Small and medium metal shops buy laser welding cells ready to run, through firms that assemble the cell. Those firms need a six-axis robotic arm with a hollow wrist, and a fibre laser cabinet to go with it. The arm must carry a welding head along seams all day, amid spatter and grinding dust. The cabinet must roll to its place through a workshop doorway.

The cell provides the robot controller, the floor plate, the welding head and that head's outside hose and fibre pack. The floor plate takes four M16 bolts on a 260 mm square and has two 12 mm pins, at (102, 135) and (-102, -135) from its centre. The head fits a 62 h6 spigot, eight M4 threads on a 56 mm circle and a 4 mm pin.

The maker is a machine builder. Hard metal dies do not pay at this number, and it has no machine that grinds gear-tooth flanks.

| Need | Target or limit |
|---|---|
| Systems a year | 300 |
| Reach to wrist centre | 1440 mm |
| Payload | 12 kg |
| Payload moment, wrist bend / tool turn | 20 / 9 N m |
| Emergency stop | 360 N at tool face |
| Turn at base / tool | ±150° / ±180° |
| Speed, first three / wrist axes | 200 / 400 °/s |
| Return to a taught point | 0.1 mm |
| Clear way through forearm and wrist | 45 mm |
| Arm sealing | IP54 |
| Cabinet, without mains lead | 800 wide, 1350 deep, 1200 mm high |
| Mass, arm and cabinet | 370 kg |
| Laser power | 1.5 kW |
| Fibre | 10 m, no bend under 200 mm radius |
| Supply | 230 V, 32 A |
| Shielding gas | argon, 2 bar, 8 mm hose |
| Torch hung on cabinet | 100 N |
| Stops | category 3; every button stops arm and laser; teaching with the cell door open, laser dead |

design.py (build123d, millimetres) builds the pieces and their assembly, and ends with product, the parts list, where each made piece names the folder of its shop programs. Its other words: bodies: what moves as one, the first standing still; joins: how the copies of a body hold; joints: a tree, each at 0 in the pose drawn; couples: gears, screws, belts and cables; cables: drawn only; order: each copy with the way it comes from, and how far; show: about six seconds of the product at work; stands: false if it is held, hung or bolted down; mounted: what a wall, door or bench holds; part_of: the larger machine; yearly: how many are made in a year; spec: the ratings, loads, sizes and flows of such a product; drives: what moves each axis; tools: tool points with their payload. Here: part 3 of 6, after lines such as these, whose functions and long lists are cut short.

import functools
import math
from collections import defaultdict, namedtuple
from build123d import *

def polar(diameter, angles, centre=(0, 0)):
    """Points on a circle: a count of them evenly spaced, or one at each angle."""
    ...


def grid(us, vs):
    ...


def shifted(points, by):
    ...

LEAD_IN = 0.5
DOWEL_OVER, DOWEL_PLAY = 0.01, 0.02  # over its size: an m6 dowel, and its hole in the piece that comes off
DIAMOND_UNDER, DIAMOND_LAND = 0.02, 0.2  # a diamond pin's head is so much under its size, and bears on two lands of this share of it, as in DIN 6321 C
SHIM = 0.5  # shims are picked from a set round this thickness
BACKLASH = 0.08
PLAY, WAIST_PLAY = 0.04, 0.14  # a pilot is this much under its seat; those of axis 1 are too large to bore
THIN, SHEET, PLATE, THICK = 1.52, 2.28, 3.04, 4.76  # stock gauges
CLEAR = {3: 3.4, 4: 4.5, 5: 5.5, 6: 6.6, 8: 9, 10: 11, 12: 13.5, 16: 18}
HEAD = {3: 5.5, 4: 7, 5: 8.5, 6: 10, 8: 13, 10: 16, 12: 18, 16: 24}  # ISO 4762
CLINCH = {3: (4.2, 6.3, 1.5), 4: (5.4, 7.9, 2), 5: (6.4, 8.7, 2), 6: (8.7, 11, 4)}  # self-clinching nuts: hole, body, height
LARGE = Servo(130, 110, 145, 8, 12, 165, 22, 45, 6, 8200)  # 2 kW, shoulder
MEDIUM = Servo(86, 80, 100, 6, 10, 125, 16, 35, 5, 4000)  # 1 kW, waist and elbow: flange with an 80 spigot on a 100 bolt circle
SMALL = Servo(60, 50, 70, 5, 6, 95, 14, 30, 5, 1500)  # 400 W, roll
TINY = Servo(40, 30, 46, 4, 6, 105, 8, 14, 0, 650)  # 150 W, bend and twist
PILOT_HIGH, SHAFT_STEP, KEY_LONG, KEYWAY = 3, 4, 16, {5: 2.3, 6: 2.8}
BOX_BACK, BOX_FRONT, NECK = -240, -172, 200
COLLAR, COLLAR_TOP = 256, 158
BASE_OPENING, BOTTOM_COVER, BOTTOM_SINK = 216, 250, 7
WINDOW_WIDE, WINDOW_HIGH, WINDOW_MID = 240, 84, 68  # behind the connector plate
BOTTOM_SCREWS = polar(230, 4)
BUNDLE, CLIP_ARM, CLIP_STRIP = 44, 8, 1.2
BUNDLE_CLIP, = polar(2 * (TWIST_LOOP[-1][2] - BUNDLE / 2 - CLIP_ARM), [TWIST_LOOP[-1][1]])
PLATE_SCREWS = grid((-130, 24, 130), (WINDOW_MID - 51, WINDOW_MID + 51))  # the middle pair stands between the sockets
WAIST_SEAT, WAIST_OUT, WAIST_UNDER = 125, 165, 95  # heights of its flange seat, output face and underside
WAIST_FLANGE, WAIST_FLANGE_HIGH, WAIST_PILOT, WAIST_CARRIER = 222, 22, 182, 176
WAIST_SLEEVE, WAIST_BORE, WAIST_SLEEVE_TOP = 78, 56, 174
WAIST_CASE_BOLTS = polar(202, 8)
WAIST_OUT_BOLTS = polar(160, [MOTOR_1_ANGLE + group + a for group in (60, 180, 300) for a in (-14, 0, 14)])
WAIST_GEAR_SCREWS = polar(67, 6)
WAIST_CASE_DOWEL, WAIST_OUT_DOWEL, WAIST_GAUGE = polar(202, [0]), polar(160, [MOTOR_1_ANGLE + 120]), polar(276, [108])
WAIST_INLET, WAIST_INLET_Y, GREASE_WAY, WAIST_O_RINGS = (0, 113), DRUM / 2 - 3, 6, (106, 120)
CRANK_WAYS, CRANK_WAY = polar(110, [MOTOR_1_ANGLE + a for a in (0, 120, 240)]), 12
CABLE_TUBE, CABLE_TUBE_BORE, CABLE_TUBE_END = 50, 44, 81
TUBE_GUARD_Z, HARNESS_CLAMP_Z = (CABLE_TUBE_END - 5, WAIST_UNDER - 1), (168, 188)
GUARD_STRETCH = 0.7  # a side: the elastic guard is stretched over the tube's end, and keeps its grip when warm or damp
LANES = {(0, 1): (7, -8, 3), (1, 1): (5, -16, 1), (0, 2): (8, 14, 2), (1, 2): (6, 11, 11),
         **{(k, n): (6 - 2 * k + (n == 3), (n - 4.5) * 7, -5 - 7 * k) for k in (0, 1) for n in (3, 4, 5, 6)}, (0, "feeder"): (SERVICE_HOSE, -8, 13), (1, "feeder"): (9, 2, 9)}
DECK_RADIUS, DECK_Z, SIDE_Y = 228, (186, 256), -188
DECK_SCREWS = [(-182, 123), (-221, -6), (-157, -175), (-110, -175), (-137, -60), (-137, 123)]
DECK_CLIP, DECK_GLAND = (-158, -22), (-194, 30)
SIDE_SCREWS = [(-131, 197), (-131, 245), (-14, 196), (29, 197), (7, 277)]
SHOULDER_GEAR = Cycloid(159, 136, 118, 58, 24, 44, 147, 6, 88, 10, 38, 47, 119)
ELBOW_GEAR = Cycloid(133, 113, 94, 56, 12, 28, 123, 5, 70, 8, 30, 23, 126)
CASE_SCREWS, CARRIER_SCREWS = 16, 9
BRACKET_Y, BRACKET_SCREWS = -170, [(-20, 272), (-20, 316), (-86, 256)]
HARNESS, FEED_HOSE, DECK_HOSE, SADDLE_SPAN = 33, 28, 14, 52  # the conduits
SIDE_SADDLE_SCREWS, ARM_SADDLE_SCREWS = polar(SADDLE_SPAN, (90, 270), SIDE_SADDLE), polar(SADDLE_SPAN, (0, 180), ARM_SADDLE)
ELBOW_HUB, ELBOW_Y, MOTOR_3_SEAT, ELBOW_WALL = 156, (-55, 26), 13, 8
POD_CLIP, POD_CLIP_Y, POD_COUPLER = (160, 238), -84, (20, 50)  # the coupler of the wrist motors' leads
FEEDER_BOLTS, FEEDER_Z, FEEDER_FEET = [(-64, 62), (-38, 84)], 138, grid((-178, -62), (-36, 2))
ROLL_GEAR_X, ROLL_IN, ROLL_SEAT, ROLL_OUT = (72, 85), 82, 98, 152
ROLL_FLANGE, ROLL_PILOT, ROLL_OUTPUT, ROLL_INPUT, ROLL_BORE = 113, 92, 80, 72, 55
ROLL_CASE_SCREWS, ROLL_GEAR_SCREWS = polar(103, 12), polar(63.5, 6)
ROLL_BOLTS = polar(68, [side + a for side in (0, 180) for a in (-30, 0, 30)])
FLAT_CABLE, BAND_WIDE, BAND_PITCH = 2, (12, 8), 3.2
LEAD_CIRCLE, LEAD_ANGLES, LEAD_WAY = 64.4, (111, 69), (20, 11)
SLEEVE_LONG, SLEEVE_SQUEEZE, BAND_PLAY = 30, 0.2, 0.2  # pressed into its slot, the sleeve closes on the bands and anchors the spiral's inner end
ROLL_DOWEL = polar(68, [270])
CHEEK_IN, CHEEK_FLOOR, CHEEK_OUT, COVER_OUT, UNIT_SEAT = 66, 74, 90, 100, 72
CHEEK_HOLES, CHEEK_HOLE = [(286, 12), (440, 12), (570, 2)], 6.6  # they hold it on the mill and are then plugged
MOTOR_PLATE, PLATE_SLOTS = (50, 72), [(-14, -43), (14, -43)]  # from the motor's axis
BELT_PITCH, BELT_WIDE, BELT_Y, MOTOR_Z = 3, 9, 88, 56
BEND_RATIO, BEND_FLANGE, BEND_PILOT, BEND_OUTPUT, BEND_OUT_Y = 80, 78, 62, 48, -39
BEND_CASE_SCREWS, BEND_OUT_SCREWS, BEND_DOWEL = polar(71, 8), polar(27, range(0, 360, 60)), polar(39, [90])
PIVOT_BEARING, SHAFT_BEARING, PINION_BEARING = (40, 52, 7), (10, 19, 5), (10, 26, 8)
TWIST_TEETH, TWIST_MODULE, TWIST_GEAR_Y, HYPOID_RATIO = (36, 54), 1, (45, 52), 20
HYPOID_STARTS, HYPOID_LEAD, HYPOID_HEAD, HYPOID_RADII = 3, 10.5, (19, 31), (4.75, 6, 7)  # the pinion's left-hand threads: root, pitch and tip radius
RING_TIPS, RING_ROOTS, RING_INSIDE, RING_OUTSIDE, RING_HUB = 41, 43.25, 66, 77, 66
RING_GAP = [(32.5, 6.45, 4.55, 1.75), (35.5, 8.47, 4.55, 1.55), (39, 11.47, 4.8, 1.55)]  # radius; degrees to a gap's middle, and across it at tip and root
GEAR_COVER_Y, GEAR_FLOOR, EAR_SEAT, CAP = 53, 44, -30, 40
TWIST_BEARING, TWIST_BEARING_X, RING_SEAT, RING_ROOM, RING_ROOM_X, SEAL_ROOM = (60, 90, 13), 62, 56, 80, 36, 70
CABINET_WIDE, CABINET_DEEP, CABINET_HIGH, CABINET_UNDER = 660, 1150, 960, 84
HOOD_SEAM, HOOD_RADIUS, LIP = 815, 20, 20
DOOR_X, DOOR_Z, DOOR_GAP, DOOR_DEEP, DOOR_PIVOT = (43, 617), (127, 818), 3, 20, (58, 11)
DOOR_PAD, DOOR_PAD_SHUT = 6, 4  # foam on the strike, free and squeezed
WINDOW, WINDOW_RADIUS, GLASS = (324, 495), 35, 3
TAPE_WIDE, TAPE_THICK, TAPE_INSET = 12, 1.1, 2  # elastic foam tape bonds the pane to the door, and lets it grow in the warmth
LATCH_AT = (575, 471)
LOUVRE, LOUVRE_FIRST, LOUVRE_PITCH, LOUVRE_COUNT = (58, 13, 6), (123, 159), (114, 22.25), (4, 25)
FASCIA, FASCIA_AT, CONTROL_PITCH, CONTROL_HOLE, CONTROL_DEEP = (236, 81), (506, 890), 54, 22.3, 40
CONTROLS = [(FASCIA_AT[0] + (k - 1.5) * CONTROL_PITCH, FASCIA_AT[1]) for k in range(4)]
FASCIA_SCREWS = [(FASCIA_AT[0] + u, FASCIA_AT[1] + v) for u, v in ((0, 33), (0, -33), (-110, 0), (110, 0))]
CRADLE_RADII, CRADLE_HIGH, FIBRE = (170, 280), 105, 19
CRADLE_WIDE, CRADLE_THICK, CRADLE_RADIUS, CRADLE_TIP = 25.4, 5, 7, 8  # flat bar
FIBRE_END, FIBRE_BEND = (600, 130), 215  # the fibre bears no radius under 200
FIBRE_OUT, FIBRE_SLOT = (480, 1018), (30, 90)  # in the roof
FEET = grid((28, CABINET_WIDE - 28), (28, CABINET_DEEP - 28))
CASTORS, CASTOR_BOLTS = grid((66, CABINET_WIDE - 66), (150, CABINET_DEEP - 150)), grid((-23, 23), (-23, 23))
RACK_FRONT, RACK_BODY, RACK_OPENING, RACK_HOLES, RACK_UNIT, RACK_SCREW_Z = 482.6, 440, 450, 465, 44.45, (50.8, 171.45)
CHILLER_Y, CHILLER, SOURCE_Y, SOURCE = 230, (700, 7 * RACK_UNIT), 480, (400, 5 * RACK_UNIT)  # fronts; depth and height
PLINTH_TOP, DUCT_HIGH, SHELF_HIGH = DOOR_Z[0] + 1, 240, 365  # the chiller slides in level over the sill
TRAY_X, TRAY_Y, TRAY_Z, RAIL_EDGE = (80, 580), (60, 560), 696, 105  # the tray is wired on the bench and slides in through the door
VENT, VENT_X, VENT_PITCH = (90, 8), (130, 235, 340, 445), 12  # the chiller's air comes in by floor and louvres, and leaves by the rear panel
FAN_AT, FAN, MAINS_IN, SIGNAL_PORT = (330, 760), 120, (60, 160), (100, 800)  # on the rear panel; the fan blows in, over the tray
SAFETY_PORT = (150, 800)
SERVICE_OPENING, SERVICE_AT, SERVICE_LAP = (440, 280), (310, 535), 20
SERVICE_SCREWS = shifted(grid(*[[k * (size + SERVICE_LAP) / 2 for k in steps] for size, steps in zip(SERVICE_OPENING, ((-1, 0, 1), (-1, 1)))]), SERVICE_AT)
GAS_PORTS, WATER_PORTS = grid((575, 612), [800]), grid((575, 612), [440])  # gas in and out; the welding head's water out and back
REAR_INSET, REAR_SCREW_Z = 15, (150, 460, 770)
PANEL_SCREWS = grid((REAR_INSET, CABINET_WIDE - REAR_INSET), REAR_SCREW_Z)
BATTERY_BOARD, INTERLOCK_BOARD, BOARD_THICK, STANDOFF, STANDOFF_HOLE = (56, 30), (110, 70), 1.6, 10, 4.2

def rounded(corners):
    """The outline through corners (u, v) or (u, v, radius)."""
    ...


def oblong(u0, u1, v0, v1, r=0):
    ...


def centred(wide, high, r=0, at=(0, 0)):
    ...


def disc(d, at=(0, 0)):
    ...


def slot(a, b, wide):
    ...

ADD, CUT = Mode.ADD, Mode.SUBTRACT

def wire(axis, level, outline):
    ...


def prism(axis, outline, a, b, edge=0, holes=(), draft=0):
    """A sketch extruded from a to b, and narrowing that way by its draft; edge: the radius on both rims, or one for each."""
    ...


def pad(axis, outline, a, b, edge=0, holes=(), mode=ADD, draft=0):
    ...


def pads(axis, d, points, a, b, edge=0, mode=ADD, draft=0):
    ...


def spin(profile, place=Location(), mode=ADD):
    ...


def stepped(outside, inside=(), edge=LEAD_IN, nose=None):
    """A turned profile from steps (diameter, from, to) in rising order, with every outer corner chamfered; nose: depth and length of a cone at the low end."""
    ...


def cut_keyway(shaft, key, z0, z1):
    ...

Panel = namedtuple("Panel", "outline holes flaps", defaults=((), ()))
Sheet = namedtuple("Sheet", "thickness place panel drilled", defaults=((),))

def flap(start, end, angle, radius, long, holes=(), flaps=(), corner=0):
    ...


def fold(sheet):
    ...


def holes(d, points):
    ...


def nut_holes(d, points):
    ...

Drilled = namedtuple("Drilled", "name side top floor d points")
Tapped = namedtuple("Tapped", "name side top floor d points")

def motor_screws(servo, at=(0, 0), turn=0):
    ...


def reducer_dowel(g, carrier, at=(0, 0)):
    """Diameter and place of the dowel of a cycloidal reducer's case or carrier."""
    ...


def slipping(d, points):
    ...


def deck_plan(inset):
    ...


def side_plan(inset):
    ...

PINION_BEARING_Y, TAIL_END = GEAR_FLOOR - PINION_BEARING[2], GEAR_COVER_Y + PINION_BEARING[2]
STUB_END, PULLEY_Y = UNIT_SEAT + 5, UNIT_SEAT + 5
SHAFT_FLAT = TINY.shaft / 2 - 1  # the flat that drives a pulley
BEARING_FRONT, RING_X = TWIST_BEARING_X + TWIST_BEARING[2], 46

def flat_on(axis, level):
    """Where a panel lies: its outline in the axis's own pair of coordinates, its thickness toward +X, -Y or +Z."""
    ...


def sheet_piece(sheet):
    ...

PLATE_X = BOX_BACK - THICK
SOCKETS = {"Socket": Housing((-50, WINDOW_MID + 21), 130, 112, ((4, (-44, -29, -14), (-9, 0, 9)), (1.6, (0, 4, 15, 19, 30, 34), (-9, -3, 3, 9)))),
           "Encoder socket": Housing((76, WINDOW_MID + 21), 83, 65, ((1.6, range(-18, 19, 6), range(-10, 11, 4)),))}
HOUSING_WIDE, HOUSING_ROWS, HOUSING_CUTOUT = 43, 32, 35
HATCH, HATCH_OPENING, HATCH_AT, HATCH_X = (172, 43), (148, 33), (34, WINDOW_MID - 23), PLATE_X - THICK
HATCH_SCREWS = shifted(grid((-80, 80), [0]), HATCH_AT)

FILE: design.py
FEED_SOCKET, GAS_INLET, PACK_AT, BOARD_AT = grid((-101, -68, 4, 78), HATCH_AT[1:])
PACK_SCREWS, ARM_EARTH = shifted([(-36, 0), (36, 0)], PACK_AT), (24, WINDOW_MID + 32)


def housing_screws(housing, at=(0, 0)):
    return shifted(grid((-housing.pitch / 2, housing.pitch / 2), (-HOUSING_ROWS / 2, HOUSING_ROWS / 2)), at)


SOCKET_SCREWS = [p for housing in SOCKETS.values() for p in housing_screws(housing, housing.at)]


def board_holes(size, at=(0, 0)):
    return shifted(grid((4 - size[0] / 2, size[0] / 2 - 4), (4 - size[1] / 2, size[1] / 2 - 4)), at)


CONNECTOR_PLATE = Sheet(THICK, flat_on("X", PLATE_X),
                        Panel(centred(280, 118, 6, (0, WINDOW_MID)),
                              holes(CLEAR[5], PLATE_SCREWS) + [centred(h.cutout, HOUSING_CUTOUT, 2, h.at) for h in SOCKETS.values()]
                              + [disc(20.4, FEED_SOCKET), disc(14.4, GAS_INLET), centred(*HATCH_OPENING, 2, HATCH_AT)]),
                        [Tapped("socket and hatch threads", "-X", PLATE_X, BOX_BACK + 1, 4, SOCKET_SCREWS + HATCH_SCREWS)])


def make_connector_plate():
    return sheet_piece(CONNECTOR_PLATE)


BATTERY_HATCH = Sheet(THICK, flat_on("X", HATCH_X), Panel(centred(*HATCH, 5, HATCH_AT), holes(CLEAR[4], HATCH_SCREWS)),
                      [Drilled("standoff holes", "-X", HATCH_X, PLATE_X + 1, STANDOFF_HOLE, board_holes(BATTERY_BOARD, BOARD_AT)),
                       Tapped("battery threads", "-X", HATCH_X, PLATE_X + 1, 4, PACK_SCREWS)])


def make_battery_hatch():
    return sheet_piece(BATTERY_HATCH)


BOTTOM_PLATE = Sheet(THIN, flat_on("Z", BOTTOM_SINK - THIN), Panel(disc(BOTTOM_COVER), holes(CLEAR[5], BOTTOM_SCREWS) + nut_holes(5, [BUNDLE_CLIP])))


def make_bottom_cover():
    return sheet_piece(BOTTOM_PLATE)


DECK_TOP = DECK_Z[1] + PLATE
DECK_COVER = Sheet(PLATE, flat_on("Z", DECK_Z[1]), Panel(deck_plan(1), holes(CLEAR[5], DECK_SCREWS) + [disc(20.4, DECK_GLAND)] + nut_holes(5, [DECK_CLIP])))


def make_deck_cover():
    return sheet_piece(DECK_COVER)


SIDE_PLATE = Sheet(PLATE, flat_on("Y", SIDE_Y), Panel(side_plan(1), holes(CLEAR[5], SIDE_SCREWS + SIDE_SADDLE_SCREWS)))


def make_side_plate():
    return sheet_piece(SIDE_PLATE)


CONDUIT_PLATE = Sheet(PLATE, flat_on("Y", BRACKET_Y), Panel(rounded([(-100, 244, 6), (-52, 244, 6), (2, 232, 5), (2, 328, 5), (-16, 338, 8), (-108, 320, 6)]),
                                                            holes(CLEAR[6], BRACKET_SCREWS) + nut_holes(5, ARM_SADDLE_SCREWS)))


def make_conduit_plate():
    return sheet_piece(CONDUIT_PLATE)


SADDLE_WIDE, SADDLE_BEND, SADDLE_FOOT = 18, 2, 14
SADDLE_SQUEEZE = 1.5  # screwed down, the saddle stands so much lower than the conduit, and grips it
SADDLE_RISE = FEED_HOSE / 2 - THIN - SADDLE_BEND - SADDLE_SQUEEZE


def saddle_strip(bends, wide=SADDLE_WIDE, start=0):
    """Flaps in a row, each (angle, radius, length, holes)."""
    (angle, radius, long, pierced), *rest = bends
    return flap((0, start), (wide, start), angle, radius, long, pierced, [saddle_strip(rest, wide, long)] if rest else ())


SADDLE_HALF = FEED_HOSE / 2 + THIN + SADDLE_BEND
SADDLE_HOLE = SADDLE_SPAN / 2 - SADDLE_HALF
SADDLE_CROWN = 10
SADDLE = Sheet(THIN, Location((SADDLE_WIDE / -2, -SADDLE_HALF, 0)),
               Panel(oblong(0, SADDLE_WIDE, -SADDLE_FOOT, 0), [disc(CLEAR[5], (SADDLE_WIDE / 2, -SADDLE_HOLE))],
                     [saddle_strip([(90, SADDLE_BEND, SADDLE_RISE + FEED_HOSE / 2 - SADDLE_CROWN, ()), (-90, SADDLE_CROWN, FEED_HOSE - 2 * SADDLE_CROWN, ()),
                                    (-90, SADDLE_CROWN, SADDLE_RISE + FEED_HOSE / 2 - SADDLE_CROWN, ()),
                                    (90, SADDLE_BEND, SADDLE_FOOT, [disc(CLEAR[5], (SADDLE_WIDE / 2, SADDLE_HOLE))])])]))


@functools.cache
def make_saddle():
    return sheet_piece(SADDLE)


BRACKET_FACE, BRACKET_BEND = ELBOW_Y[1] - 6, 5
BRACKET_TOP = FEEDER_Z - THICK - BRACKET_BEND
FEEDER_BRACKET = Sheet(THICK, flat_on("Y", BRACKET_FACE + THICK),
                       Panel(rounded([(-82, 48, 8), (-54, 48, 8), (-24, 76, 8), (-24, BRACKET_TOP), (-196, BRACKET_TOP), (-196, 100, 8)]),
                             holes(CLEAR[8], FEEDER_BOLTS) + [disc(22, (-118, 96))],
                             [flap((-196, BRACKET_TOP), (-24, BRACKET_TOP), 90, BRACKET_BEND, 62,
                                   holes(CLEAR[6], [(x + 196, BRACKET_FACE - BRACKET_BEND - y) for x, y in FEEDER_FEET]), corner=6)]))


def make_feeder_bracket():
    return sheet_piece(FEEDER_BRACKET)


MOTOR_MOUNT = Sheet(PLATE, Location(), Panel(oblong(-MOTOR_PLATE[0] / 2, MOTOR_PLATE[0] / 2, 21 - MOTOR_PLATE[1], 21, 4),
                                             [disc(TINY.pilot + 0.3), *holes(CLEAR[4], motor_screws(TINY)),
                                              *[slot((u - 3, v), (u + 3, v), CLEAR[4]) for u, v in PLATE_SLOTS]]))


def make_motor_plate():
    return sheet_piece(MOTOR_MOUNT)


# ======== Laser cabinet

BEND = 2  # inside radius of the cabinet's sheet
FLOOR_TOP, WALL_BEND, FLOOR_BEND = CABINET_UNDER + PLATE, THIN + BEND, PLATE + PLATE
BODY_Y = (SHEET, CABINET_DEEP - SHEET)
MIDDLE = CABINET_WIDE / 2
FLOOR_X = (THIN + FLOOR_BEND, CABINET_WIDE - THIN - FLOOR_BEND)
FLOOR_Y = (BODY_Y[0] + WALL_BEND, BODY_Y[1] - WALL_BEND)
CASTOR_SCREWS = [p for at in CASTORS for p in shifted(CASTOR_BOLTS, at)]


def vents(first, last):
    return [slot((x, v), (x + VENT[0], v), VENT[1]) for x in VENT_X for v in range(first, last, VENT_PITCH)]


FLOOR_PAN = Sheet(PLATE, flat_on("Z", CABINET_UNDER),
                  Panel(oblong(*FLOOR_X, *FLOOR_Y), holes(13, FEET) + nut_holes(6, CASTOR_SCREWS) + vents(40, CHILLER_Y - 30),
                        [flap((FLOOR_X[0], FLOOR_Y[0]), (FLOOR_X[0], FLOOR_Y[1]), 90, PLATE, 30),
                         flap((FLOOR_X[1], FLOOR_Y[1]), (FLOOR_X[1], FLOOR_Y[0]), 90, PLATE, 30)]))


def make_floor_pan():
    return sheet_piece(FLOOR_PAN)


def side_wall(s):
    """The left wall for s = -1, the right for s = 1; the flat's upper face is the outside."""
    y0, y1 = sorted(s * y for y in (BODY_Y[0] + WALL_BEND, BODY_Y[1] - WALL_BEND))
    place = Plane((MIDDLE + s * (MIDDLE - THIN), 0, 0), x_dir=(0, s, 0), z_dir=(s, 0, 0)).location
    outline = rounded([(y0, CABINET_UNDER), (y1, CABINET_UNDER), (y1, HOOD_SEAM), (y0, HOOD_SEAM)])
    nuts = [nut_holes(5, [(z - CABINET_UNDER if s < 0 else HOOD_SEAM - z, REAR_INSET - WALL_BEND) for z in REAR_SCREW_Z]) * (end == s) for end in (-1, 1)]
    return Sheet(THIN, place, Panel(outline, (), [flap((y0, CABINET_UNDER), (y0, HOOD_SEAM), -90, BEND, LIP, nuts[0]),
                                                  flap((y1, HOOD_SEAM), (y1, CABINET_UNDER), -90, BEND, LIP, nuts[1])]))


def louvres(s):
    return [(s * (LOUVRE_FIRST[0] + i * LOUVRE_PITCH[0]), LOUVRE_FIRST[1] + k * LOUVRE_PITCH[1]) for i in range(LOUVRE_COUNT[0]) for k in range(LOUVRE_COUNT[1])]


def louvre_hood(base):
    """A louvre's outside, standing on z = base: open along its lower edge, falling to the other three."""
    long, wide, high = LOUVRE
    ends = [Wire.make_polygon([(-long / 2, y, base - 1), (long / 2, y, base - 1), (long / 2, y, base),
                               (long / 2 - h, y, base + h), (h - long / 2, y, base + h), (-long / 2, y, base)])
            for y, h in ((-wide / 2, high), (wide / 2, 0.02))]
    return Solid.make_loft(ends, ruled=True)


def louvred_wall(s):
    sheet = side_wall(s)
    places = [sheet.place * Location((*p, 0)) for p in louvres(s)]
    with BuildPart() as wall:
        fold(sheet)
        add([louvre_hood(THIN).moved(p) for p in places])
        add([louvre_hood(0).moved(p) for p in places], mode=CUT)
    return wall.part


def make_left_wall():
    return louvred_wall(-1)


def make_right_wall():
    return louvred_wall(1)


ROOF_X = (HOOD_RADIUS, CABINET_WIDE - HOOD_RADIUS)
ROOF_MIDDLE = (MIDDLE, CABINET_DEEP / 2)
CRADLE_HOLES = (CRADLE_RADII[0] + 32, CRADLE_RADII[1] - 32)
CRADLE_SCREWS = [p for d in CRADLE_HOLES for p in polar(2 * d, (0, 90, 180, 270), ROOF_MIDDLE)]
FIBRE_PLUG = 26
FIBRE_CLIP = (FIBRE_END[0] - FIBRE_PLUG / 2 - CLIP_ARM, FIBRE_END[1])
HOOK_BOLTS = [(22, 836), (22, 862)]
HOOD_DROP = CABINET_HIGH - HOOD_RADIUS - HOOD_SEAM
HOOD = Sheet(THIN, flat_on("Z", CABINET_HIGH - THIN),
             Panel(oblong(*ROOF_X, *BODY_Y), nut_holes(5, CRADLE_SCREWS + [FIBRE_CLIP]) + [centred(*FIBRE_SLOT, FIBRE_SLOT[0] / 2 - 1, FIBRE_OUT)],
                   [flap((ROOF_X[0], BODY_Y[0]), (ROOF_X[0], BODY_Y[1]), -90, HOOD_RADIUS - THIN, HOOD_DROP),
                    flap((ROOF_X[1], BODY_Y[1]), (ROOF_X[1], BODY_Y[0]), -90, HOOD_RADIUS - THIN, HOOD_DROP,
                         nut_holes(5, [(BODY_Y[1] - y, CABINET_HIGH - HOOD_RADIUS - z) for y, z in HOOK_BOLTS]))]))


def make_hood():
    return sheet_piece(HOOD)


END_OUTLINE = rounded([(0, CABINET_UNDER), (CABINET_WIDE, CABINET_UNDER), (CABINET_WIDE, CABINET_HIGH, HOOD_RADIUS), (0, CABINET_HIGH, HOOD_RADIUS)])
FRONT_FRAME = Sheet(SHEET, flat_on("Y", SHEET), Panel(END_OUTLINE, [oblong(*DOOR_X, *DOOR_Z, 2),
                                                                    centred(FASCIA[0] - 34, 48, 20, FASCIA_AT), *nut_holes(3, FASCIA_SCREWS)]))


def make_front_frame():
    return sheet_piece(FRONT_FRAME)


FAN_SCREWS = shifted(grid((-52.5, 52.5), (-52.5, 52.5)), FAN_AT)
FAN_SLOTS = [slot((FAN_AT[0] - w, FAN_AT[1] + v), (FAN_AT[0] + w, FAN_AT[1] + v), VENT[1]) for v, w in zip(range(-42, 43, 14), (28, 42, 49, 52, 49, 42, 28))]
REAR_VENTS = vents(PLINTH_TOP + VENT_PITCH, PLINTH_TOP + DUCT_HIGH - VENT[1]) + FAN_SLOTS
REAR_PANEL = Sheet(SHEET, flat_on("Y", CABINET_DEEP),
                   Panel(END_OUTLINE, REAR_VENTS + holes(CLEAR[4], FAN_SCREWS) + holes(CLEAR[5], PANEL_SCREWS)
                         + [disc(25.4, MAINS_IN)] + holes(20.4, [SIGNAL_PORT, SAFETY_PORT]) + holes(14.4, GAS_PORTS + WATER_PORTS)
                         + [centred(*SERVICE_OPENING, 12, SERVICE_AT)] + nut_holes(5, SERVICE_SCREWS)))


def make_rear_panel():
    return sheet_piece(REAR_PANEL)


SERVICE_COVER = Sheet(THIN, flat_on("Y", CABINET_DEEP + THIN),
                      Panel(centred(*[size + 2 * SERVICE_LAP for size in SERVICE_OPENING], 10, SERVICE_AT), holes(CLEAR[5], SERVICE_SCREWS)))


def make_service_cover():
    return sheet_piece(SERVICE_COVER)


DOOR_EDGE = (DOOR_X[0] + DOOR_GAP, DOOR_X[1] - DOOR_GAP, DOOR_Z[0] + DOOR_GAP, DOOR_Z[1] - DOOR_GAP)
DOOR_MIDDLE = (sum(DOOR_X) / 2, sum(DOOR_Z) / 2)
HINGE_PIN, LATCH_NECK, LATCH_PEG = 6, 20, -36


def door_sheet():
    x0, x1, z0, z1 = [edge + WALL_BEND * s for edge, s in zip(DOOR_EDGE, (1, -1, 1, -1))]
    lip, pin = DOOR_DEEP - WALL_BEND, DOOR_PIVOT[1] - WALL_BEND
    flaps = [flap((x0, z0 + 1), (x0, z1 - 1), -90, BEND, lip), flap((x1, z1 - 1), (x1, z0 + 1), -90, BEND, lip),
             flap((x0 + 1, z1), (x1 - 1, z1), -90, BEND, lip, [disc(HINGE_PIN + 0.3, (DOOR_PIVOT[0] - x0 - 1, pin))]),
             flap((x1 - 1, z0), (x0 + 1, z0), -90, BEND, lip, [disc(HINGE_PIN + 0.3, (x1 - 1 - DOOR_PIVOT[0], pin))])]
    return Sheet(THIN, flat_on("Y", THIN), Panel(oblong(x0, x1, z0, z1), [centred(*WINDOW, WINDOW_RADIUS, DOOR_MIDDLE),
                                                                          disc(LATCH_NECK + 0.4, LATCH_AT), disc(5.4, (LATCH_AT[0], LATCH_AT[1] + LATCH_PEG))], flaps))


def make_door():
    return sheet_piece(door_sheet())


STRIKE_Y = DOOR_DEEP + DOOR_PAD_SHUT
STRIKE_X, STRIKE_Z = (DOOR_X[1] - 11, CABINET_WIDE - THIN - SHEET - 3), (LATCH_AT[1] - 40, LATCH_AT[1] + 40)
STRIKE = Sheet(SHEET, flat_on("Y", STRIKE_Y + SHEET),
               Panel(rounded([(STRIKE_X[0], STRIKE_Z[0], 4), (STRIKE_X[1], STRIKE_Z[0]), (STRIKE_X[1], STRIKE_Z[1]), (STRIKE_X[0], STRIKE_Z[1], 4)]), (),
                                                             [flap((STRIKE_X[1], STRIKE_Z[1]), (STRIKE_X[1], STRIKE_Z[0]), -90, 3, 24, corner=4)]))


def make_door_strike():
    return sheet_piece(STRIKE)


PANE = Sheet(GLASS, flat_on("Y", THIN + TAPE_THICK + GLASS), Panel(centred(WINDOW[0] + 30, WINDOW[1] + 30, WINDOW_RADIUS + 15, DOOR_MIDDLE)))


def make_window():
    return sheet_piece(PANE)


FASCIA_PLATE = Sheet(THIN, flat_on("Y", 0), Panel(centred(*FASCIA, FASCIA[1] / 2 - 0.5, FASCIA_AT), holes(CONTROL_HOLE, CONTROLS) + holes(CLEAR[3], FASCIA_SCREWS)))


def make_fascia_plate():
    return sheet_piece(FASCIA_PLATE)


CRADLE_BEND = CRADLE_THICK + CRADLE_RADIUS
CRADLE_SPAN, CRADLE_RISE = (CRADLE_RADII[0] + CRADLE_BEND, CRADLE_RADII[1] - CRADLE_BEND), CRADLE_HIGH - 2 * CRADLE_BEND


def cradle_post(x, y):
    return flap((x, -y), (x, y), 90, CRADLE_RADIUS, CRADLE_RISE, flaps=[flap((0, CRADLE_RISE), (CRADLE_WIDE, CRADLE_RISE), 90, CRADLE_RADIUS, CRADLE_TIP)])


CRADLE = Sheet(CRADLE_THICK, Location(), Panel(oblong(*CRADLE_SPAN, -CRADLE_WIDE / 2, CRADLE_WIDE / 2), (),
                                               [cradle_post(x, s * CRADLE_WIDE / 2) for x, s in zip(CRADLE_SPAN, (1, -1))]),
               [Drilled("screw holes", "-Z", 0, CRADLE_THICK + 1, CLEAR[5], grid(CRADLE_HOLES, [0]))])


@functools.cache
def make_fibre_cradle():
    return sheet_piece(CRADLE)


HOOK_X, HOOK_Z = CABINET_WIDE + PLATE + 3, (796, 872, 915)
HOOK = Sheet(PLATE, flat_on("Y", PLATE),
             Panel(rounded([(HOOK_X, HOOK_Z[0]), (HOOK_X + 42, HOOK_Z[0], 2), (HOOK_X + 42, HOOK_Z[2], 4),
                            (HOOK_X + 20, HOOK_Z[2], 4), (HOOK_X + 20, HOOK_Z[1], 16), (HOOK_X, HOOK_Z[1])]), (),
                   [flap((HOOK_X, HOOK_Z[0]), (HOOK_X, HOOK_Z[1]), -90, 3, 30, holes(CLEAR[5], [(z - HOOK_Z[0], y - PLATE - 3) for y, z in HOOK_BOLTS]), corner=4)]))


def make_hook():
    return sheet_piece(HOOK)


POST_WIDE, POST_HIGH, POST_BEND = 30, 190, SHEET + 3
POST_HOLE = (RACK_OPENING + POST_WIDE - RACK_HOLES) / 2  # one post serves both sides; the nuts go into its inner row
RACK_POST = Sheet(SHEET, flat_on("Y", SHEET), Panel(rounded([(-POST_WIDE / 2, POST_BEND), (POST_WIDE / 2, POST_BEND), (POST_WIDE / 2, POST_HIGH, 3),
                                                             (-POST_WIDE / 2, POST_HIGH, 3)]), nut_holes(5, grid((-POST_HOLE, POST_HOLE), RACK_SCREW_Z)),
                                                    [flap((POST_WIDE / 2, POST_BEND), (-POST_WIDE / 2, POST_BEND), -90, 3, 60)]))


@functools.cache
def make_rack_post():
    return sheet_piece(RACK_POST)


def channel(thick, radius, half, span, foot, top):
    """A sheet with two legs, standing in the middle of the cabinet; half: of its flat top's width."""
    x0, x1, (y0, y1), leg = MIDDLE - half, MIDDLE + half, span, top - foot - thick - radius
    return Sheet(thick, flat_on("Z", top - thick), Panel(oblong(x0, x1, y0, y1), (), [flap((x0, y0), (x0, y1), -90, radius, leg), flap((x1, y1), (x1, y0), -90, radius, leg)]))


SHELF_TOP, RACK_HALF, DUCT_END = FLOOR_TOP + SHELF_HIGH, RACK_OPENING / 2 + POST_WIDE, BODY_Y[1] - 0.5
SHELF_HALF, SHELF_Y = RACK_HALF + 10, (SOURCE_Y - 10, SOURCE_Y + 300)
SHELF = channel(SHEET, 3, SHELF_HALF, SHELF_Y, FLOOR_TOP, SHELF_TOP)
# A tie joins each leg of the shelf to its wall, between two rows of louvres, and carries the source's sway to the cabinet's corners
TIE_Z, TIE_WIDE = LOUVRE_FIRST[1] + 11.5 * LOUVRE_PITCH[1], MIDDLE - SHELF_HALF - 3 - SHEET - THIN
TIE_HALF, TIE_BELLY = CABINET_DEEP / 2 - BODY_Y[0] - THIN, SHELF_Y[1] - CABINET_DEEP / 2
TIE = Sheet(SHEET, flat_on("Z", -SHEET / 2),
            Panel(rounded([(0, -TIE_HALF, BEND + 1), (LIP + BEND, -TIE_HALF), (TIE_WIDE, -TIE_BELLY), (TIE_WIDE, TIE_BELLY), (LIP + BEND, TIE_HALF), (0, TIE_HALF, BEND + 1)])))
PLINTH = channel(THIN, BEND, RACK_HALF, (CHILLER_Y - 10, DUCT_END), FLOOR_TOP, PLINTH_TOP)
# The chiller's fans drive 1100 m3/h through the duct and out of the cabinet: 5 kW warm that air by 14 K
DUCT = channel(THIN, BEND, RACK_BODY / 2 - WALL_BEND, (CHILLER_Y + CHILLER[0] + 0.5, DUCT_END), PLINTH_TOP, PLINTH_TOP + DUCT_HIGH)


def make_source_shelf():
    return sheet_piece(SHELF)


@functools.cache
def make_shelf_tie():
    return sheet_piece(TIE)


def make_chiller_plinth():
    return sheet_piece(PLINTH)


def make_exhaust_duct():
    return sheet_piece(DUCT)


TRAY_TOP, RAIL_HALF, TRAY_MIDDLE = TRAY_Z + SHEET, (TRAY_Y[1] - TRAY_Y[0]) / 2, sum(TRAY_Y) / 2
TRAY_SCREWS = grid((TRAY_X[0] + 12, TRAY_X[1] - 12), [TRAY_Y[0] + 20])
RAIL = Sheet(SHEET, flat_on("Z", -SHEET),
             Panel(oblong(POST_BEND, RAIL_EDGE - THIN, -RAIL_HALF, RAIL_HALF), holes(CLEAR[5], grid([TRAY_SCREWS[0][0] - THIN], (20 - RAIL_HALF, RAIL_HALF - 20))),
                   [flap((POST_BEND, -RAIL_HALF), (POST_BEND, RAIL_HALF), 90, 3, 24)]))


@functools.cache
def make_tray_rail():
    return sheet_piece(RAIL)


# Bought switchgear on the tray: its places, its size, and two fixing screws on lugs
SWITCHGEAR = {"Breaker": ([(140, 135)], (54, 80, 70)), "Chiller breaker": ([(214, 135)], (36, 80, 70)), "Safety relay": ([(320, 135), (372, 135)], (45, 100, 90)),
              "Mains filter": ([(165, 290)], (90, 100, 50)), "Terminal block": ([(245, 290), (290, 290)], (36, 50, 45)),
              "Contactor": ([(350, 290), (410, 290)], (45, 78, 86)), "Power supply": ([(498, 290)], (97, 100, 30)), "Gas valve": ([(535, 490)], (30, 50, 66))}
INTERLOCK_AT = (470, 125)
# The leads of mains, source and chiller end in clips on the tray: the lead's diameter, and where the clip's screw stands
LEAD_CLIPS = [(16, (120, 540)), (12, (396, 540)), (12, (200, 540))]
# Earth studs, and the way their terminals point. On the tray: mains lead, source, chiller, shell, filter, supply and its 0 V; on the left rail: tray, rear panel and door
TRAY_EARTHS = [(136, 440, 0), (410, 440, 0), (214, 440, 0), (118, 490, 90), (170, 475, 180), (465, 475, 180), (498, 475, 180)]
RAIL_EARTHS, DOOR_EARTH, PANEL_EARTH = [(30, 490, -90), (50, 530, 0), (50, 120, 180)], (100, 770), (60, 640)
STRAP_EARTHS = [(200, 692, 180), (330, 630, 180)]  # on the rear panel and on the service cover


def lug_screws(name):
    spots, size = SWITCHGEAR[name]
    return [p for at in spots for p in shifted([(0, s * (size[1] / 2 + 7)) for s in (-1, 1)], at)]


LUG_SCREWS, CLIP_SCREWS = [p for name in SWITCHGEAR for p in lug_screws(name)], [at for _, at in LEAD_CLIPS]
TRAY_LIP = (RAIL_EDGE + 1, CABINET_WIDE - RAIL_EDGE - 1)  # the two lips stiffen it, and guide it between the rails
TRAY = Sheet(SHEET, flat_on("Z", TRAY_Z),
             Panel(oblong(*TRAY_X, *TRAY_Y), holes(STANDOFF_HOLE, board_holes(INTERLOCK_BOARD, INTERLOCK_AT)) + nut_holes(4, LUG_SCREWS) + nut_holes(5, CLIP_SCREWS + TRAY_SCREWS),
                   [flap((TRAY_LIP[1], TRAY_Y[0]), (TRAY_LIP[0], TRAY_Y[0]), -90, 3, 12), flap((TRAY_LIP[0], TRAY_Y[1]), (TRAY_LIP[1], TRAY_Y[1]), -90, 3, 12)]))


def make_electrics_tray():
    return sheet_piece(TRAY)


def bare_board(size):
    with BuildPart() as board:
        pad("Z", centred(*size), 0, BOARD_THICK, holes=holes(3.2, board_holes(size)))
    return board.part


def make_battery_board():
    return bare_board(BATTERY_BOARD)


def make_interlock_board():
    return bare_board(INTERLOCK_BOARD)


# ======== Bought parts

def ring(d_in, d_out, z0, z1, edge=0.3, mode=ADD):
    spin(stepped([(d_out, z0, z1)], [(d_in, z0, z1)] if d_in else (), edge), mode=mode)


def hexagon(across):
    return rounded(polar(across / math.cos(math.pi / 6), 6))


def lathe_shape(outside, inside=(), edge=0.3):
    with BuildPart() as part:
        spin(stepped(outside, inside, edge))
    return part.part


@functools.cache
def make_screw(d, long):
    """ISO 4762."""
    with BuildPart() as screw:
        spin([(0, -long), (d * 0.4, -long), (d / 2, d * 0.1 - long), (d / 2, 0), (HEAD[d] / 2, 0), (HEAD[d] / 2, d * 0.9), (HEAD[d] / 2 - d * 0.1, d), (0, d)])
        pad("Z", hexagon({3: 2.5, 4: 3, 5: 4, 6: 5, 8: 6, 10: 8, 16: 14}[d]), d * 0.45, d, mode=CUT)
    return screw.part


@functools.cache
def make_nut(d, across, high):
    with BuildPart() as nut:
        pad("Z", hexagon(across), 0, high, holes=[disc(d)])
        spin([(0, 0), (across / 2 - 0.1, 0), (across * 0.6, across * 0.06), (across * 0.6, high - across * 0.06), (across / 2 - 0.1, high), (0, high)],
             mode=Mode.INTERSECT)
    return nut.part


@functools.cache
def make_washer(bore, outside, thick):
    return lathe_shape([(outside, 0, thick)], [(bore, 0, thick)], 0)


@functools.cache
def make_clinch_nut(d):
    hole, body, high = CLINCH[d]
    return lathe_shape([(hole, -0.9, 0), (body, 0, high)], [(d, -0.9, high)], 0)


@functools.cache
def make_set_screw():
    """ISO 4026, M4 x 5."""
    with BuildPart() as screw:
        spin([(0, -5), (1.5, -5), (2, -4.5), (2, 0), (0, 0)])
        pad("Z", hexagon(2), -2, 0, mode=CUT)
    return screw.part


@functools.cache
def make_earth_stud():
    """ISO 13918 PT, M5 x 12."""
    return lathe_shape([(6.5, 0, 1), (5, 1, 12)], (), 0)


@functools.cache
def make_standoff():
    return lathe_shape([(STANDOFF_HOLE, 0, STANDOFF)], [(3, 0, STANDOFF)], 0)


@functools.cache
def make_dowel(d, long):
    return lathe_shape([(d, 0, long)], (), 0.6)


@functools.cache
def make_diamond_pin(d, long):
    """A round shank, and a head that is ground away at 30 degrees but for two lands along x."""
    land, slope = DIAMOND_LAND * d, math.tan(math.radians(30))
    tip = (math.sqrt((d - DIAMOND_UNDER) ** 2 - land ** 2) + land / slope) / 2
    with BuildPart() as pin:
        ring(0, d - DIAMOND_UNDER, long / 2 - 2, long, 0.6)
        pad("Z", rounded([(tip, 0), (0, tip * slope), (-tip, 0), (0, -tip * slope)]), 0, long, mode=Mode.INTERSECT)
        ring(0, d + DOWEL_OVER, 0, long / 2)
    return pin.part


PLUG_THREAD = 8


@functools.cache
def make_plug():
    with BuildPart() as plug:
        spin(stepped([(10, -PLUG_THREAD, 0), (15, 0, 4)]))
        pad("Z", hexagon(5), -1, 4, mode=CUT)
    return plug.part


@functools.cache
def make_blanking_plug():
    return lathe_shape([(CHEEK_HOLE + 0.8, -8, 0), (11, 0, 2)], (), 0.6)

def make_buffer(d, high, stud, long):
    with BuildPart() as buffer:
        spin(stepped([(stud, -long, 0), (d, 0, high)], edge=1))
        pad("Z", hexagon(stud / 2), high - 8, high, mode=CUT)
    return buffer.part


@functools.cache
def make_bush(bore, hole, long, squeeze):
    return lathe_shape([(hole + 2 * squeeze, -long, 0)], [(bore, -long, 0)], 0.8)


def make_lead_sleeve():
    """Its x axis looks away from axis 4."""
    long, wide = LEAD_WAY
    bands = [centred(FLAT_CABLE + BAND_PLAY, band + BAND_PLAY, FLAT_CABLE / 2, (BAND_PITCH * (0.5 - k), 0)) for k, band in enumerate(BAND_WIDE)]
    with BuildPart() as sleeve:
        pad("Z", slot((0, (wide - long) / 2), (0, (long - wide) / 2), wide + 2 * SLEEVE_SQUEEZE), -SLEEVE_LONG, 0, holes=bands)
    return sleeve.part


def make_tube_guard():
    """It grips the cable tube's lower end, and rounds its mouth."""
    r, R, bore, (z0, z1) = CABLE_TUBE_BORE / 2, CABLE_TUBE / 2 + 4, CABLE_TUBE / 2 - GUARD_STRETCH, TUBE_GUARD_Z
    with BuildPart() as guard:
        spin([(r, z0, 4), (R, z0, 2), (R, z1), (bore + LEAD_IN, z1), (bore, z1 - LEAD_IN), (bore, CABLE_TUBE_END), (r, CABLE_TUBE_END)])
    return guard.part


def make_harness_clamp():
    with BuildPart() as insert:
        ring(0, CABLE_TUBE_BORE + 1, *HARNESS_CLAMP_Z, 0.8)
        for d, u, v in LANES.values():
            pad("Z", disc(d + 0.2, (u, v)), *HARNESS_CLAMP_Z, mode=CUT)
    return insert.part


def make_pod_coupler():
    d, long = POD_COUPLER
    return lathe_shape([(d - 2, -long / 2, -9), (d, -9, 9), (d + 2, 9, 17), (d - 2, 17, long / 2)], (), 0.8)


def make_fibre_grommet():
    with BuildPart() as grommet:
        rim = lambda out: centred(FIBRE_SLOT[0] + 2 * out, FIBRE_SLOT[1] + 2 * out, FIBRE_SLOT[0] / 2 - 1 + out)
        pad("Z", rim(5), -THIN - 2, 2, holes=[rim(-3)])
        pad("Z", rim(6), -THIN, 0, holes=[rim(0)], mode=CUT)
    return grommet.part


def make_door_pad():
    with BuildPart() as foam:
        pad("Z", centred(15, 60), 0, DOOR_PAD)
    return foam.part


def make_window_tape():
    with BuildPart() as tape:
        rim = lambda out: centred(WINDOW[0] + 2 * out, WINDOW[1] + 2 * out, WINDOW_RADIUS + out, DOOR_MIDDLE)
        pad("Y", rim(TAPE_INSET + TAPE_WIDE), THIN, THIN + TAPE_THICK, holes=[rim(TAPE_INSET)])
    return tape.part


def ring_split(size):
    return size[0] + (size[1] - size[0]) * 0.32, size[1] - (size[1] - size[0]) * 0.32


@functools.cache
def make_inner_ring(size):
    return lathe_shape([(ring_split(size)[0], 0, size[2])], [(size[0], 0, size[2])])


@functools.cache
def make_outer_ring(size):
    """With the rolling elements and their shields."""
    inner, outer = ring_split(size)
    return lathe_shape([(size[1], 0, size[2])], [(outer, 0, 0.3), (inner + 0.1, 0.3, size[2] - 0.3), (outer, size[2] - 0.3, size[2])])


@functools.cache
def make_angular_ring(size, outer):
    """Of an angular contact bearing, whose outer ring takes the thrust on its face at z = 0."""
    (bore, outside, wide), (land, shoulder) = size, ring_split(size)
    with BuildPart() as part:
        spin(stepped([(outside, 0, wide)], [(shoulder, 0, 0.3), (land - 2.9, 0.3, 2), (land + 0.1, 2, wide - 0.3), (shoulder, wide - 0.3, wide)], 0.3) if outer
             else stepped([(land - 3, 0, 2), (land, 2, wide)], [(bore, 0, wide)], 0.3))
    return part.part


def make_seal(bore, outside, wide):
    """A rotary shaft seal, its lip toward z = 0."""
    r, R = bore / 2, outside / 2
    with BuildPart() as seal:
        spin([(R, 0), (R, wide - 0.4), (R - 0.4, wide), (r + 0.8, wide), (r, wide * 0.3), (r + 0.8, wide * 0.1),
              (r + 2, wide * 0.1), (r + 2, wide - 1.4), (R - 1.4, wide - 1.4), (R - 1.4, 0)])
    return seal.part


def make_o_ring(bore, cord):
    with BuildPart() as o_ring:
        Torus((bore + cord) / 2, cord / 2)
    return o_ring.part


def make_sealing_cap():
    with BuildPart() as cap:
        ring(0, CAP, 0, 7)
        ring(0, CAP - 4, 2, 8, 0, CUT)
    return cap.part


# ---- Servo motors: the flange's face is z = 0 and the shaft points to +z; both sockets look along +y

def servo_levels(s):
    """Where the stator and the brake end."""
    return -round(s.length * 0.6), -round(s.length * 0.8)


def servo_sockets(s):
    """The mouths of the power plug and the encoder plug."""
    out = s.square / 2 + (8 if s is TINY else 24)
    return (0, out, servo_levels(s)[0] + s.square * 0.14 + 2), (0, out - s.square * 0.06, -s.length * 0.9)


def plug_on(mouth, d, root):
    pad("Y", centred(d + 3, d + 3, 2, mouth[::2]), root, root + (mouth[1] - root) * 0.55, (0, 0.8))
    pad("Y", disc(d, mouth[::2]), root, mouth[1], (0, 1))


def servo_body(s):
    """Across the flats of its octagon, which leaves the flange screws free."""
    return min(s.square - 1, s.circle - HEAD[s.screw] - 2 + 4 * (s is TINY))


def octagon(across):
    return rounded([(*p, 3) for p in polar(across / math.cos(math.pi / 8), 8)])


@functools.cache
def make_stator(s):
    end = servo_levels(s)[0]
    with BuildPart() as stator:
        pad("Z", centred(s.square, s.square, s.square / 9), -s.flange, 0, holes=holes(s.screw if s is TINY else CLEAR[s.screw], motor_screws(s)))
        ring(0, s.pilot - PLAY, -1, PILOT_HIGH)
        pad("Z", octagon(servo_body(s)), end, -s.flange)
        if s.square >= 80:
            add([prism("Z", centred(12, 4, 0, (servo_body(s) / 2 + 1, v)), end + 8, -s.flange - 8).rotate(Axis.Z, a)
                 for a in range(0, 360, 45) if a != 90 for v in (-s.square / 9, 0, s.square / 9)], mode=CUT)  # cooling ribs
        plug_on(servo_sockets(s)[0], s.square * 0.2 + 2, s.square * 0.4)
        ring(0, s.square * 0.52 + 1, end - 1, -s.flange - 2, 0, CUT)
        ring(0, s.shaft + 4.1, end, PILOT_HIGH + 1, 0, CUT)
    return stator.part


@functools.cache
def make_brake(s):
    front, back = servo_levels(s)
    return lathe_shape([(s.square * 0.9, back, front)],
                       [(s.shaft + 0.1, back, back + 6), (s.square * 0.6 + 1, back + 6, back + 12), (s.shaft + 0.1, back + 12, front)], 0.8)


@functools.cache
def make_encoder(s):
    back = servo_levels(s)[1]
    with BuildPart() as encoder:
        pad("Z", octagon(servo_body(s)) if s.square < 80 else disc(s.square * 0.86), -s.length, back, (s.square / 25, 0))
        plug_on(servo_sockets(s)[1], s.square * 0.09 + 5, s.square * 0.3)
        ring(0, s.square * 0.5, back - 10, back + 1, 0, CUT)
    return encoder.part


@functools.cache
def make_rotor(s):
    front, back = servo_levels(s)
    with BuildPart() as rotor:
        spin(stepped([(s.square * 0.44, back - 7, back - 4), (s.shaft, back - 4, back + 7), (s.square * 0.6, back + 7, back + 11), (s.shaft, back + 11, front + 3),
                      (s.square * 0.52, front + 3, -s.flange - 5), (s.shaft + 4, -s.flange - 5, PILOT_HIGH if s is TINY else SHAFT_STEP),
                      (s.shaft - 0.02, PILOT_HIGH if s is TINY else SHAFT_STEP, s.reach - 0.3 * (s is TINY))], edge=0.3))
        if s.key:
            pad("X", slot((0, s.reach - KEY_LONG - 0.5), (0, s.reach - 5.5), s.key - 0.02), s.shaft / 2 - 3, s.shaft / 2 + KEYWAY[s.key] - 0.3)
        else:
            pad("Z", oblong(SHAFT_FLAT, 9, -9, 9), PILOT_HIGH + 1, s.reach, mode=CUT)
        ring(0, end_screw(s), s.reach - 2.6 * end_screw(s), s.reach + 1, 0, CUT)
    return rotor.part


def end_screw(s):
    return {LARGE: 6, MEDIUM: 5, SMALL: 5, TINY: 3}[s]


# ---- Reducers

O_RING, GROOVE = 2, 1.6


def o_ring_groove(d, z):
    ring(d - 2 * GROOVE, d + 2, z - 1.4, z + 1.4, 0, CUT)


def make_waist_case():
    with BuildPart() as case:
        spin(stepped([(WAIST_PILOT - WAIST_PLAY, WAIST_UNDER + 2, WAIST_SEAT), (WAIST_FLANGE, WAIST_SEAT, WAIST_SEAT + WAIST_FLANGE_HIGH),
                      (WAIST_PILOT, WAIST_SEAT + WAIST_FLANGE_HIGH, COLLAR_TOP)],
                     [(WAIST_CARRIER + 0.1, WAIST_UNDER + 2, WAIST_UNDER + 8), (WAIST_CARRIER - 4, WAIST_UNDER + 8, COLLAR_TOP - 8),
                      (WAIST_CARRIER + 0.1, COLLAR_TOP - 8, COLLAR_TOP)]))
        pads("Z", CLEAR[10], WAIST_CASE_BOLTS, WAIST_SEAT - 1, COLLAR_TOP, mode=CUT)
        pads("Z", *slipping(8, WAIST_CASE_DOWEL), WAIST_SEAT - 1, COLLAR_TOP, mode=CUT)
        for z in WAIST_O_RINGS:
            o_ring_groove(WAIST_PILOT, z)
        pad("Y", disc(GREASE_WAY, WAIST_INLET), 0, WAIST_PILOT, mode=CUT)
        ring(0, WAIST_CARRIER, WAIST_INLET[1] - GREASE_WAY / 2, WAIST_INLET[1] + GREASE_WAY / 2, 0, CUT)  # the room of the cycloid discs' pins
    return case.part


def make_waist_carrier():
    with BuildPart() as carrier:
        spin(stepped([(WAIST_CARRIER, WAIST_UNDER, WAIST_UNDER + 7.9), (WAIST_CARRIER - 4.1, WAIST_UNDER + 7.9, COLLAR_TOP - 7.9),
                      (WAIST_CARRIER - WAIST_PLAY, COLLAR_TOP - 7.9, WAIST_OUT)],
                     [(WAIST_SEAL[1], WAIST_UNDER, WAIST_UNDER + WAIST_SEAL[2]), (WAIST_BORE, WAIST_UNDER + WAIST_SEAL[2], WAIST_UNDER + 14),
                      (WAIST_SLEEVE + 0.1, WAIST_UNDER + 14, WAIST_OUT)]))
        pads("Z", CLEAR[10], WAIST_OUT_BOLTS, WAIST_UNDER, WAIST_OUT, mode=CUT)
        pads("Z", *slipping(8, WAIST_OUT_DOWEL), WAIST_OUT - 10, WAIST_OUT, mode=CUT)
        pads("Z", CRANK_WAY, CRANK_WAYS, WAIST_INLET[1] - GREASE_WAY / 2, WAIST_OUT, mode=CUT)
        for x, y in CRANK_WAYS:  # grease passes between the cycloid discs to the cranks
            pad("Z", slot((x, y), (2 * x, 2 * y), GREASE_WAY), WAIST_INLET[1] - GREASE_WAY / 2, WAIST_INLET[1] + GREASE_WAY / 2, mode=CUT)
    return carrier.part


WAIST_SEAL = (CABLE_TUBE - PLAY, 68, 8)


def make_waist_input():
    with BuildPart() as sleeve:
        ring(WAIST_BORE, WAIST_SLEEVE - PLAY, WAIST_UNDER + 14.1, WAIST_SLEEVE_TOP)
        pads("Z", 5, WAIST_GEAR_SCREWS, WAIST_SLEEVE_TOP - 12, WAIST_SLEEVE_TOP, mode=CUT)
    return sleeve.part


def make_cycloid_case(g):
    """z counts from the carrier's face."""
    with BuildPart() as case:
        spin(stepped([(g.pilot - PLAY, 4, g.flange_from), (g.flange, g.flange_from, g.flange_to), (g.pilot - PLAY, g.flange_to, g.length - 2)],
                     [(g.carrier + 0.1, 4, 12), (g.carrier - 10, 12, g.length - 10), (g.carrier + 0.1, g.length - 10, g.length - 2)]))
        pads("Z", g.case_screw if g is SHOULDER_GEAR else CLEAR[g.case_screw], polar(g.case_circle, CASE_SCREWS), g.flange_from, g.flange_to, mode=CUT)
        d, at = reducer_dowel(g, False)
        pads("Z", d + DOWEL_PLAY * (g is ELBOW_GEAR), at, g.flange_from, g.flange_to, mode=CUT)
        o_ring_groove(g.pilot, g.flange_to + 6)
        if g is SHOULDER_GEAR:  # end cover, which guides the input gear's tail
            spin(stepped([(g.pilot - 4, g.length - 3, g.length + 1.7)],
                         [(g.carrier + 1, g.length - 3, g.length + 0.2), (g.sleeve / 2 + 0.1, g.length + 0.2, g.length + 1.7)]))
            pads("Z", 16, polar(g.sleeve + 2, 6), g.length, g.length + 2, mode=CUT)  # for the grease
    return case.part


def make_cycloid_carrier(g):
    bores = [(g.sleeve + 1, 0, 20), (g.sleeve / 2 + 0.1, 20, g.length)] if g is SHOULDER_GEAR else [(g.sleeve / 2 + 0.1, 0, g.length - 20),
                                                                                                    (g.sleeve + 1, g.length - 20, g.length)]
    with BuildPart() as carrier:
        spin(stepped([(g.carrier - PLAY, 0, 11.9), (g.carrier - 10.1, 11.9, g.length - 9.9), (g.carrier, g.length - 9.9, g.length)], bores))
        pads("Z", g.out_screw, polar(g.out_circle, CARRIER_SCREWS), 0, 2.2 * g.out_screw, mode=CUT)
        pads("Z", *slipping(*reducer_dowel(g, True)), 0, 12, mode=CUT)
        for end in polar(g.sleeve + 2, 3):  # grease passes between the crank gears, from face to face
            pad("Z", slot((0, 0), end, 6), 0, g.length, mode=CUT)
    return carrier.part


def make_input_gear(g, s):
    """On the motor's shaft: z counts from the motor's flange."""
    cup = s.reach + 3
    with BuildPart() as gear:
        spin(stepped([(g.sleeve, SHAFT_STEP, cup), (g.sleeve / 2, cup, s.reach + g.stem)],
                     [(s.shaft, SHAFT_STEP, s.reach + 0.3), (CLEAR[end_screw(s)], s.reach + 0.3, s.reach + g.stem)]))
        cut_keyway(s.shaft, s.key, 0, s.reach)
    return gear.part


def make_roll_case():
    with BuildPart() as case:
        spin(stepped([(ROLL_FLANGE, ROLL_SEAT - 8, ROLL_SEAT), (ROLL_PILOT - PLAY, ROLL_SEAT, ROLL_OUT - 6)],
                     [(ROLL_INPUT + 0.1, ROLL_SEAT - 8, ROLL_OUT - 24.1), (ROLL_OUTPUT + 0.1, ROLL_OUT - 24.1, ROLL_OUT - 6)]))
        pads("Z", CLEAR[4], ROLL_CASE_SCREWS, ROLL_SEAT - 8, ROLL_SEAT, mode=CUT)
    return case.part


def make_roll_output():
    with BuildPart() as output:
        ring(ROLL_BORE, ROLL_OUTPUT - PLAY, ROLL_OUT - 24, ROLL_OUT)
        pads("Z", 5, ROLL_BOLTS, ROLL_OUT - 18, ROLL_OUT, mode=CUT)
        pads("Z", *slipping(5, ROLL_DOWEL), ROLL_OUT - 10, ROLL_OUT, mode=CUT)
    return output.part


def make_roll_input():
    with BuildPart() as generator:
        ring(ROLL_BORE, ROLL_INPUT - PLAY, ROLL_IN, ROLL_OUT - 24.5)
        pads("Z", 3, ROLL_GEAR_SCREWS, ROLL_IN, ROLL_IN + 9, mode=CUT)
    return generator.part


# The bend reducer counts z outward from the forearm's middle.
BEND_INNER = -BEND_OUT_Y


def make_bend_case():
    with BuildPart() as case:
        spin(stepped([(BEND_PILOT - PLAY, BEND_INNER + 3, UNIT_SEAT), (BEND_FLANGE, UNIT_SEAT, UNIT_SEAT + 4)],
                     [(BEND_OUTPUT + 0.1, BEND_INNER + 3, BEND_INNER + 15.1), (30.1, BEND_INNER + 15.1, UNIT_SEAT), (12.1, UNIT_SEAT, UNIT_SEAT + 4)]))
        pads("Z", CLEAR[4], BEND_CASE_SCREWS, UNIT_SEAT, UNIT_SEAT + 4, mode=CUT)
    return case.part


def make_bend_output():
    with BuildPart() as output:
        ring(0, BEND_OUTPUT - PLAY, BEND_INNER, BEND_INNER + 15)
        pads("Z", 5, BEND_OUT_SCREWS, BEND_INNER, BEND_INNER + 12, mode=CUT)
        pads("Z", *slipping(4, BEND_DOWEL), BEND_INNER, BEND_INNER + 8, mode=CUT)
    return output.part


def make_bend_input():
    with BuildPart() as generator:
        spin(stepped([(30, BEND_INNER + 15.5, UNIT_SEAT - 0.1), (12, UNIT_SEAT - 0.1, PULLEY_Y), (TINY.shaft - 0.02, PULLEY_Y, BELT_Y - 0.3)], edge=0.3))
        pad("Z", oblong(SHAFT_FLAT, 9, -9, 9), PULLEY_Y + 1, BELT_Y, mode=CUT)
        ring(0, 3, BELT_Y - 8, BELT_Y, 0, CUT)
    return generator.part


RING_TEETH = HYPOID_STARTS * HYPOID_RATIO
RING_SCREW_X, RING_SCREW_SIDES = RING_X + 11.5, ("+X", "+Y")
MESH_SHIM, PRELOAD_SHIM = (TWIST_BEARING[0] + 0.2, RING_HUB, SHIM), (19, PINION_BEARING[1] - 0.1, SHIM)  # they set the backlash and the pinion's preload


def make_hypoid_pinion():
    """Its threads have flanks of 20 degrees in the plane of the axis."""
    root, pitch, tip = HYPOID_RADII
    half = lambda r: 360 / HYPOID_LEAD * (HYPOID_LEAD / HYPOID_STARTS / 4 - (r - pitch) * math.tan(math.radians(20)) - BACKLASH / 4)
    at = lambda r, k, side: complex(*polar(2 * r, [360 * k / HYPOID_STARTS + side * half(r)])[0])
    section = [piece for k in range(HYPOID_STARTS) for piece in (
        (at(root, k, -1), at(pitch, k, -1), at(tip, k, -1)), (at(tip, k, -1), at(tip, k, 0), at(tip, k, 1)),
        (at(tip, k, 1), at(pitch, k, 1), at(root, k, 1)), (at(root, k, 1), at(root, k + 0.5, 0), at(root, k + 1, -1)))]
    (z0, z1), shaft = HYPOID_HEAD, PINION_BEARING[0]
    with BuildPart() as pinion:
        add(Solid.extrude_linear_with_rotation(Face(wire("Z", z0, section)), (0, 0, z0), (0, 0, z1 - z0), -360 * (z1 - z0) / HYPOID_LEAD))
        spin(stepped([(2 * root - 0.5, z1 - 1, z1 + 0.5), (shaft + 3.5, z1 + 0.5, PINION_BEARING_Y), (shaft, PINION_BEARING_Y, TAIL_END)], edge=0.3))
    return pinion.part


def ring_gap(level, width):
    """A section through a tooth gap; width: its column in the table."""
    a, b = [[complex(*polar(2 * row[0], [row[1] + side * row[width] / 2])[0]) for row in RING_GAP] for side in (-1, 1)]
    return wire("Z", level, [tuple(a), (a[2], None, b[2]), tuple(b[::-1]), (b[0], None, a[0])])


def make_hypoid_ring():
    end = TWIST_BEARING_X - SHIM
    gap = Solid.make_loft([ring_gap(RING_TIPS - 0.1, 2), ring_gap(RING_ROOTS, 3)], ruled=True)
    with BuildPart() as gear:
        spin(stepped([(RING_OUTSIDE, RING_TIPS, RING_X + 8), (RING_HUB, RING_X + 8, end)],
                     [(RING_INSIDE, RING_TIPS, RING_ROOTS + 0.5), (RING_SEAT + 3, RING_ROOTS + 0.5, RING_X), (RING_SEAT, RING_X, end - 0.5),
                      (TWIST_BEARING[0] + 0.4, end - 0.5, end)], 0.2))
        add([gap.rotate(Axis.Z, 360 * k / RING_TEETH) for k in range(RING_TEETH)], mode=CUT)
        for side in RING_SCREW_SIDES:
            pad(side, disc(4, (0, RING_SCREW_X)), RING_SEAT / 2 - 1, RING_HUB / 2 + 1, mode=CUT)
    return gear.part


# ---- HTD 3M belts and pulleys; z counts outward from the forearm's middle

PITCH_LINE, BELT_BACK, BELT_TOOTH = 0.38, 0.8, 1.15


@functools.cache
def make_pulley(teeth):
    r, half = teeth * BELT_PITCH / math.tau - PITCH_LINE, BELT_WIDE / 2 + 0.6
    with BuildPart() as pulley:
        spin(stepped([(12.8, PULLEY_Y, BELT_Y - half - 1), (2 * r + 4, BELT_Y - half - 1, BELT_Y - half),
                      (2 * r, BELT_Y - half, BELT_Y + half), (2 * r + 4, BELT_Y + half, BELT_Y + half + 1)],
                     [(TINY.shaft, PULLEY_Y, BELT_Y), (CLEAR[3], BELT_Y, BELT_Y + 2), (6.5, BELT_Y + 2, BELT_Y + half + 1)], 0.2))
        pad("Z", oblong(SHAFT_FLAT + 0.02, 4.4, -3.2, 3.2), PULLEY_Y + 1.5, BELT_Y)
        pads("Z", 2, polar(2 * r - 0.5, teeth), BELT_Y - half, BELT_Y + half, mode=CUT)
    return pulley.part
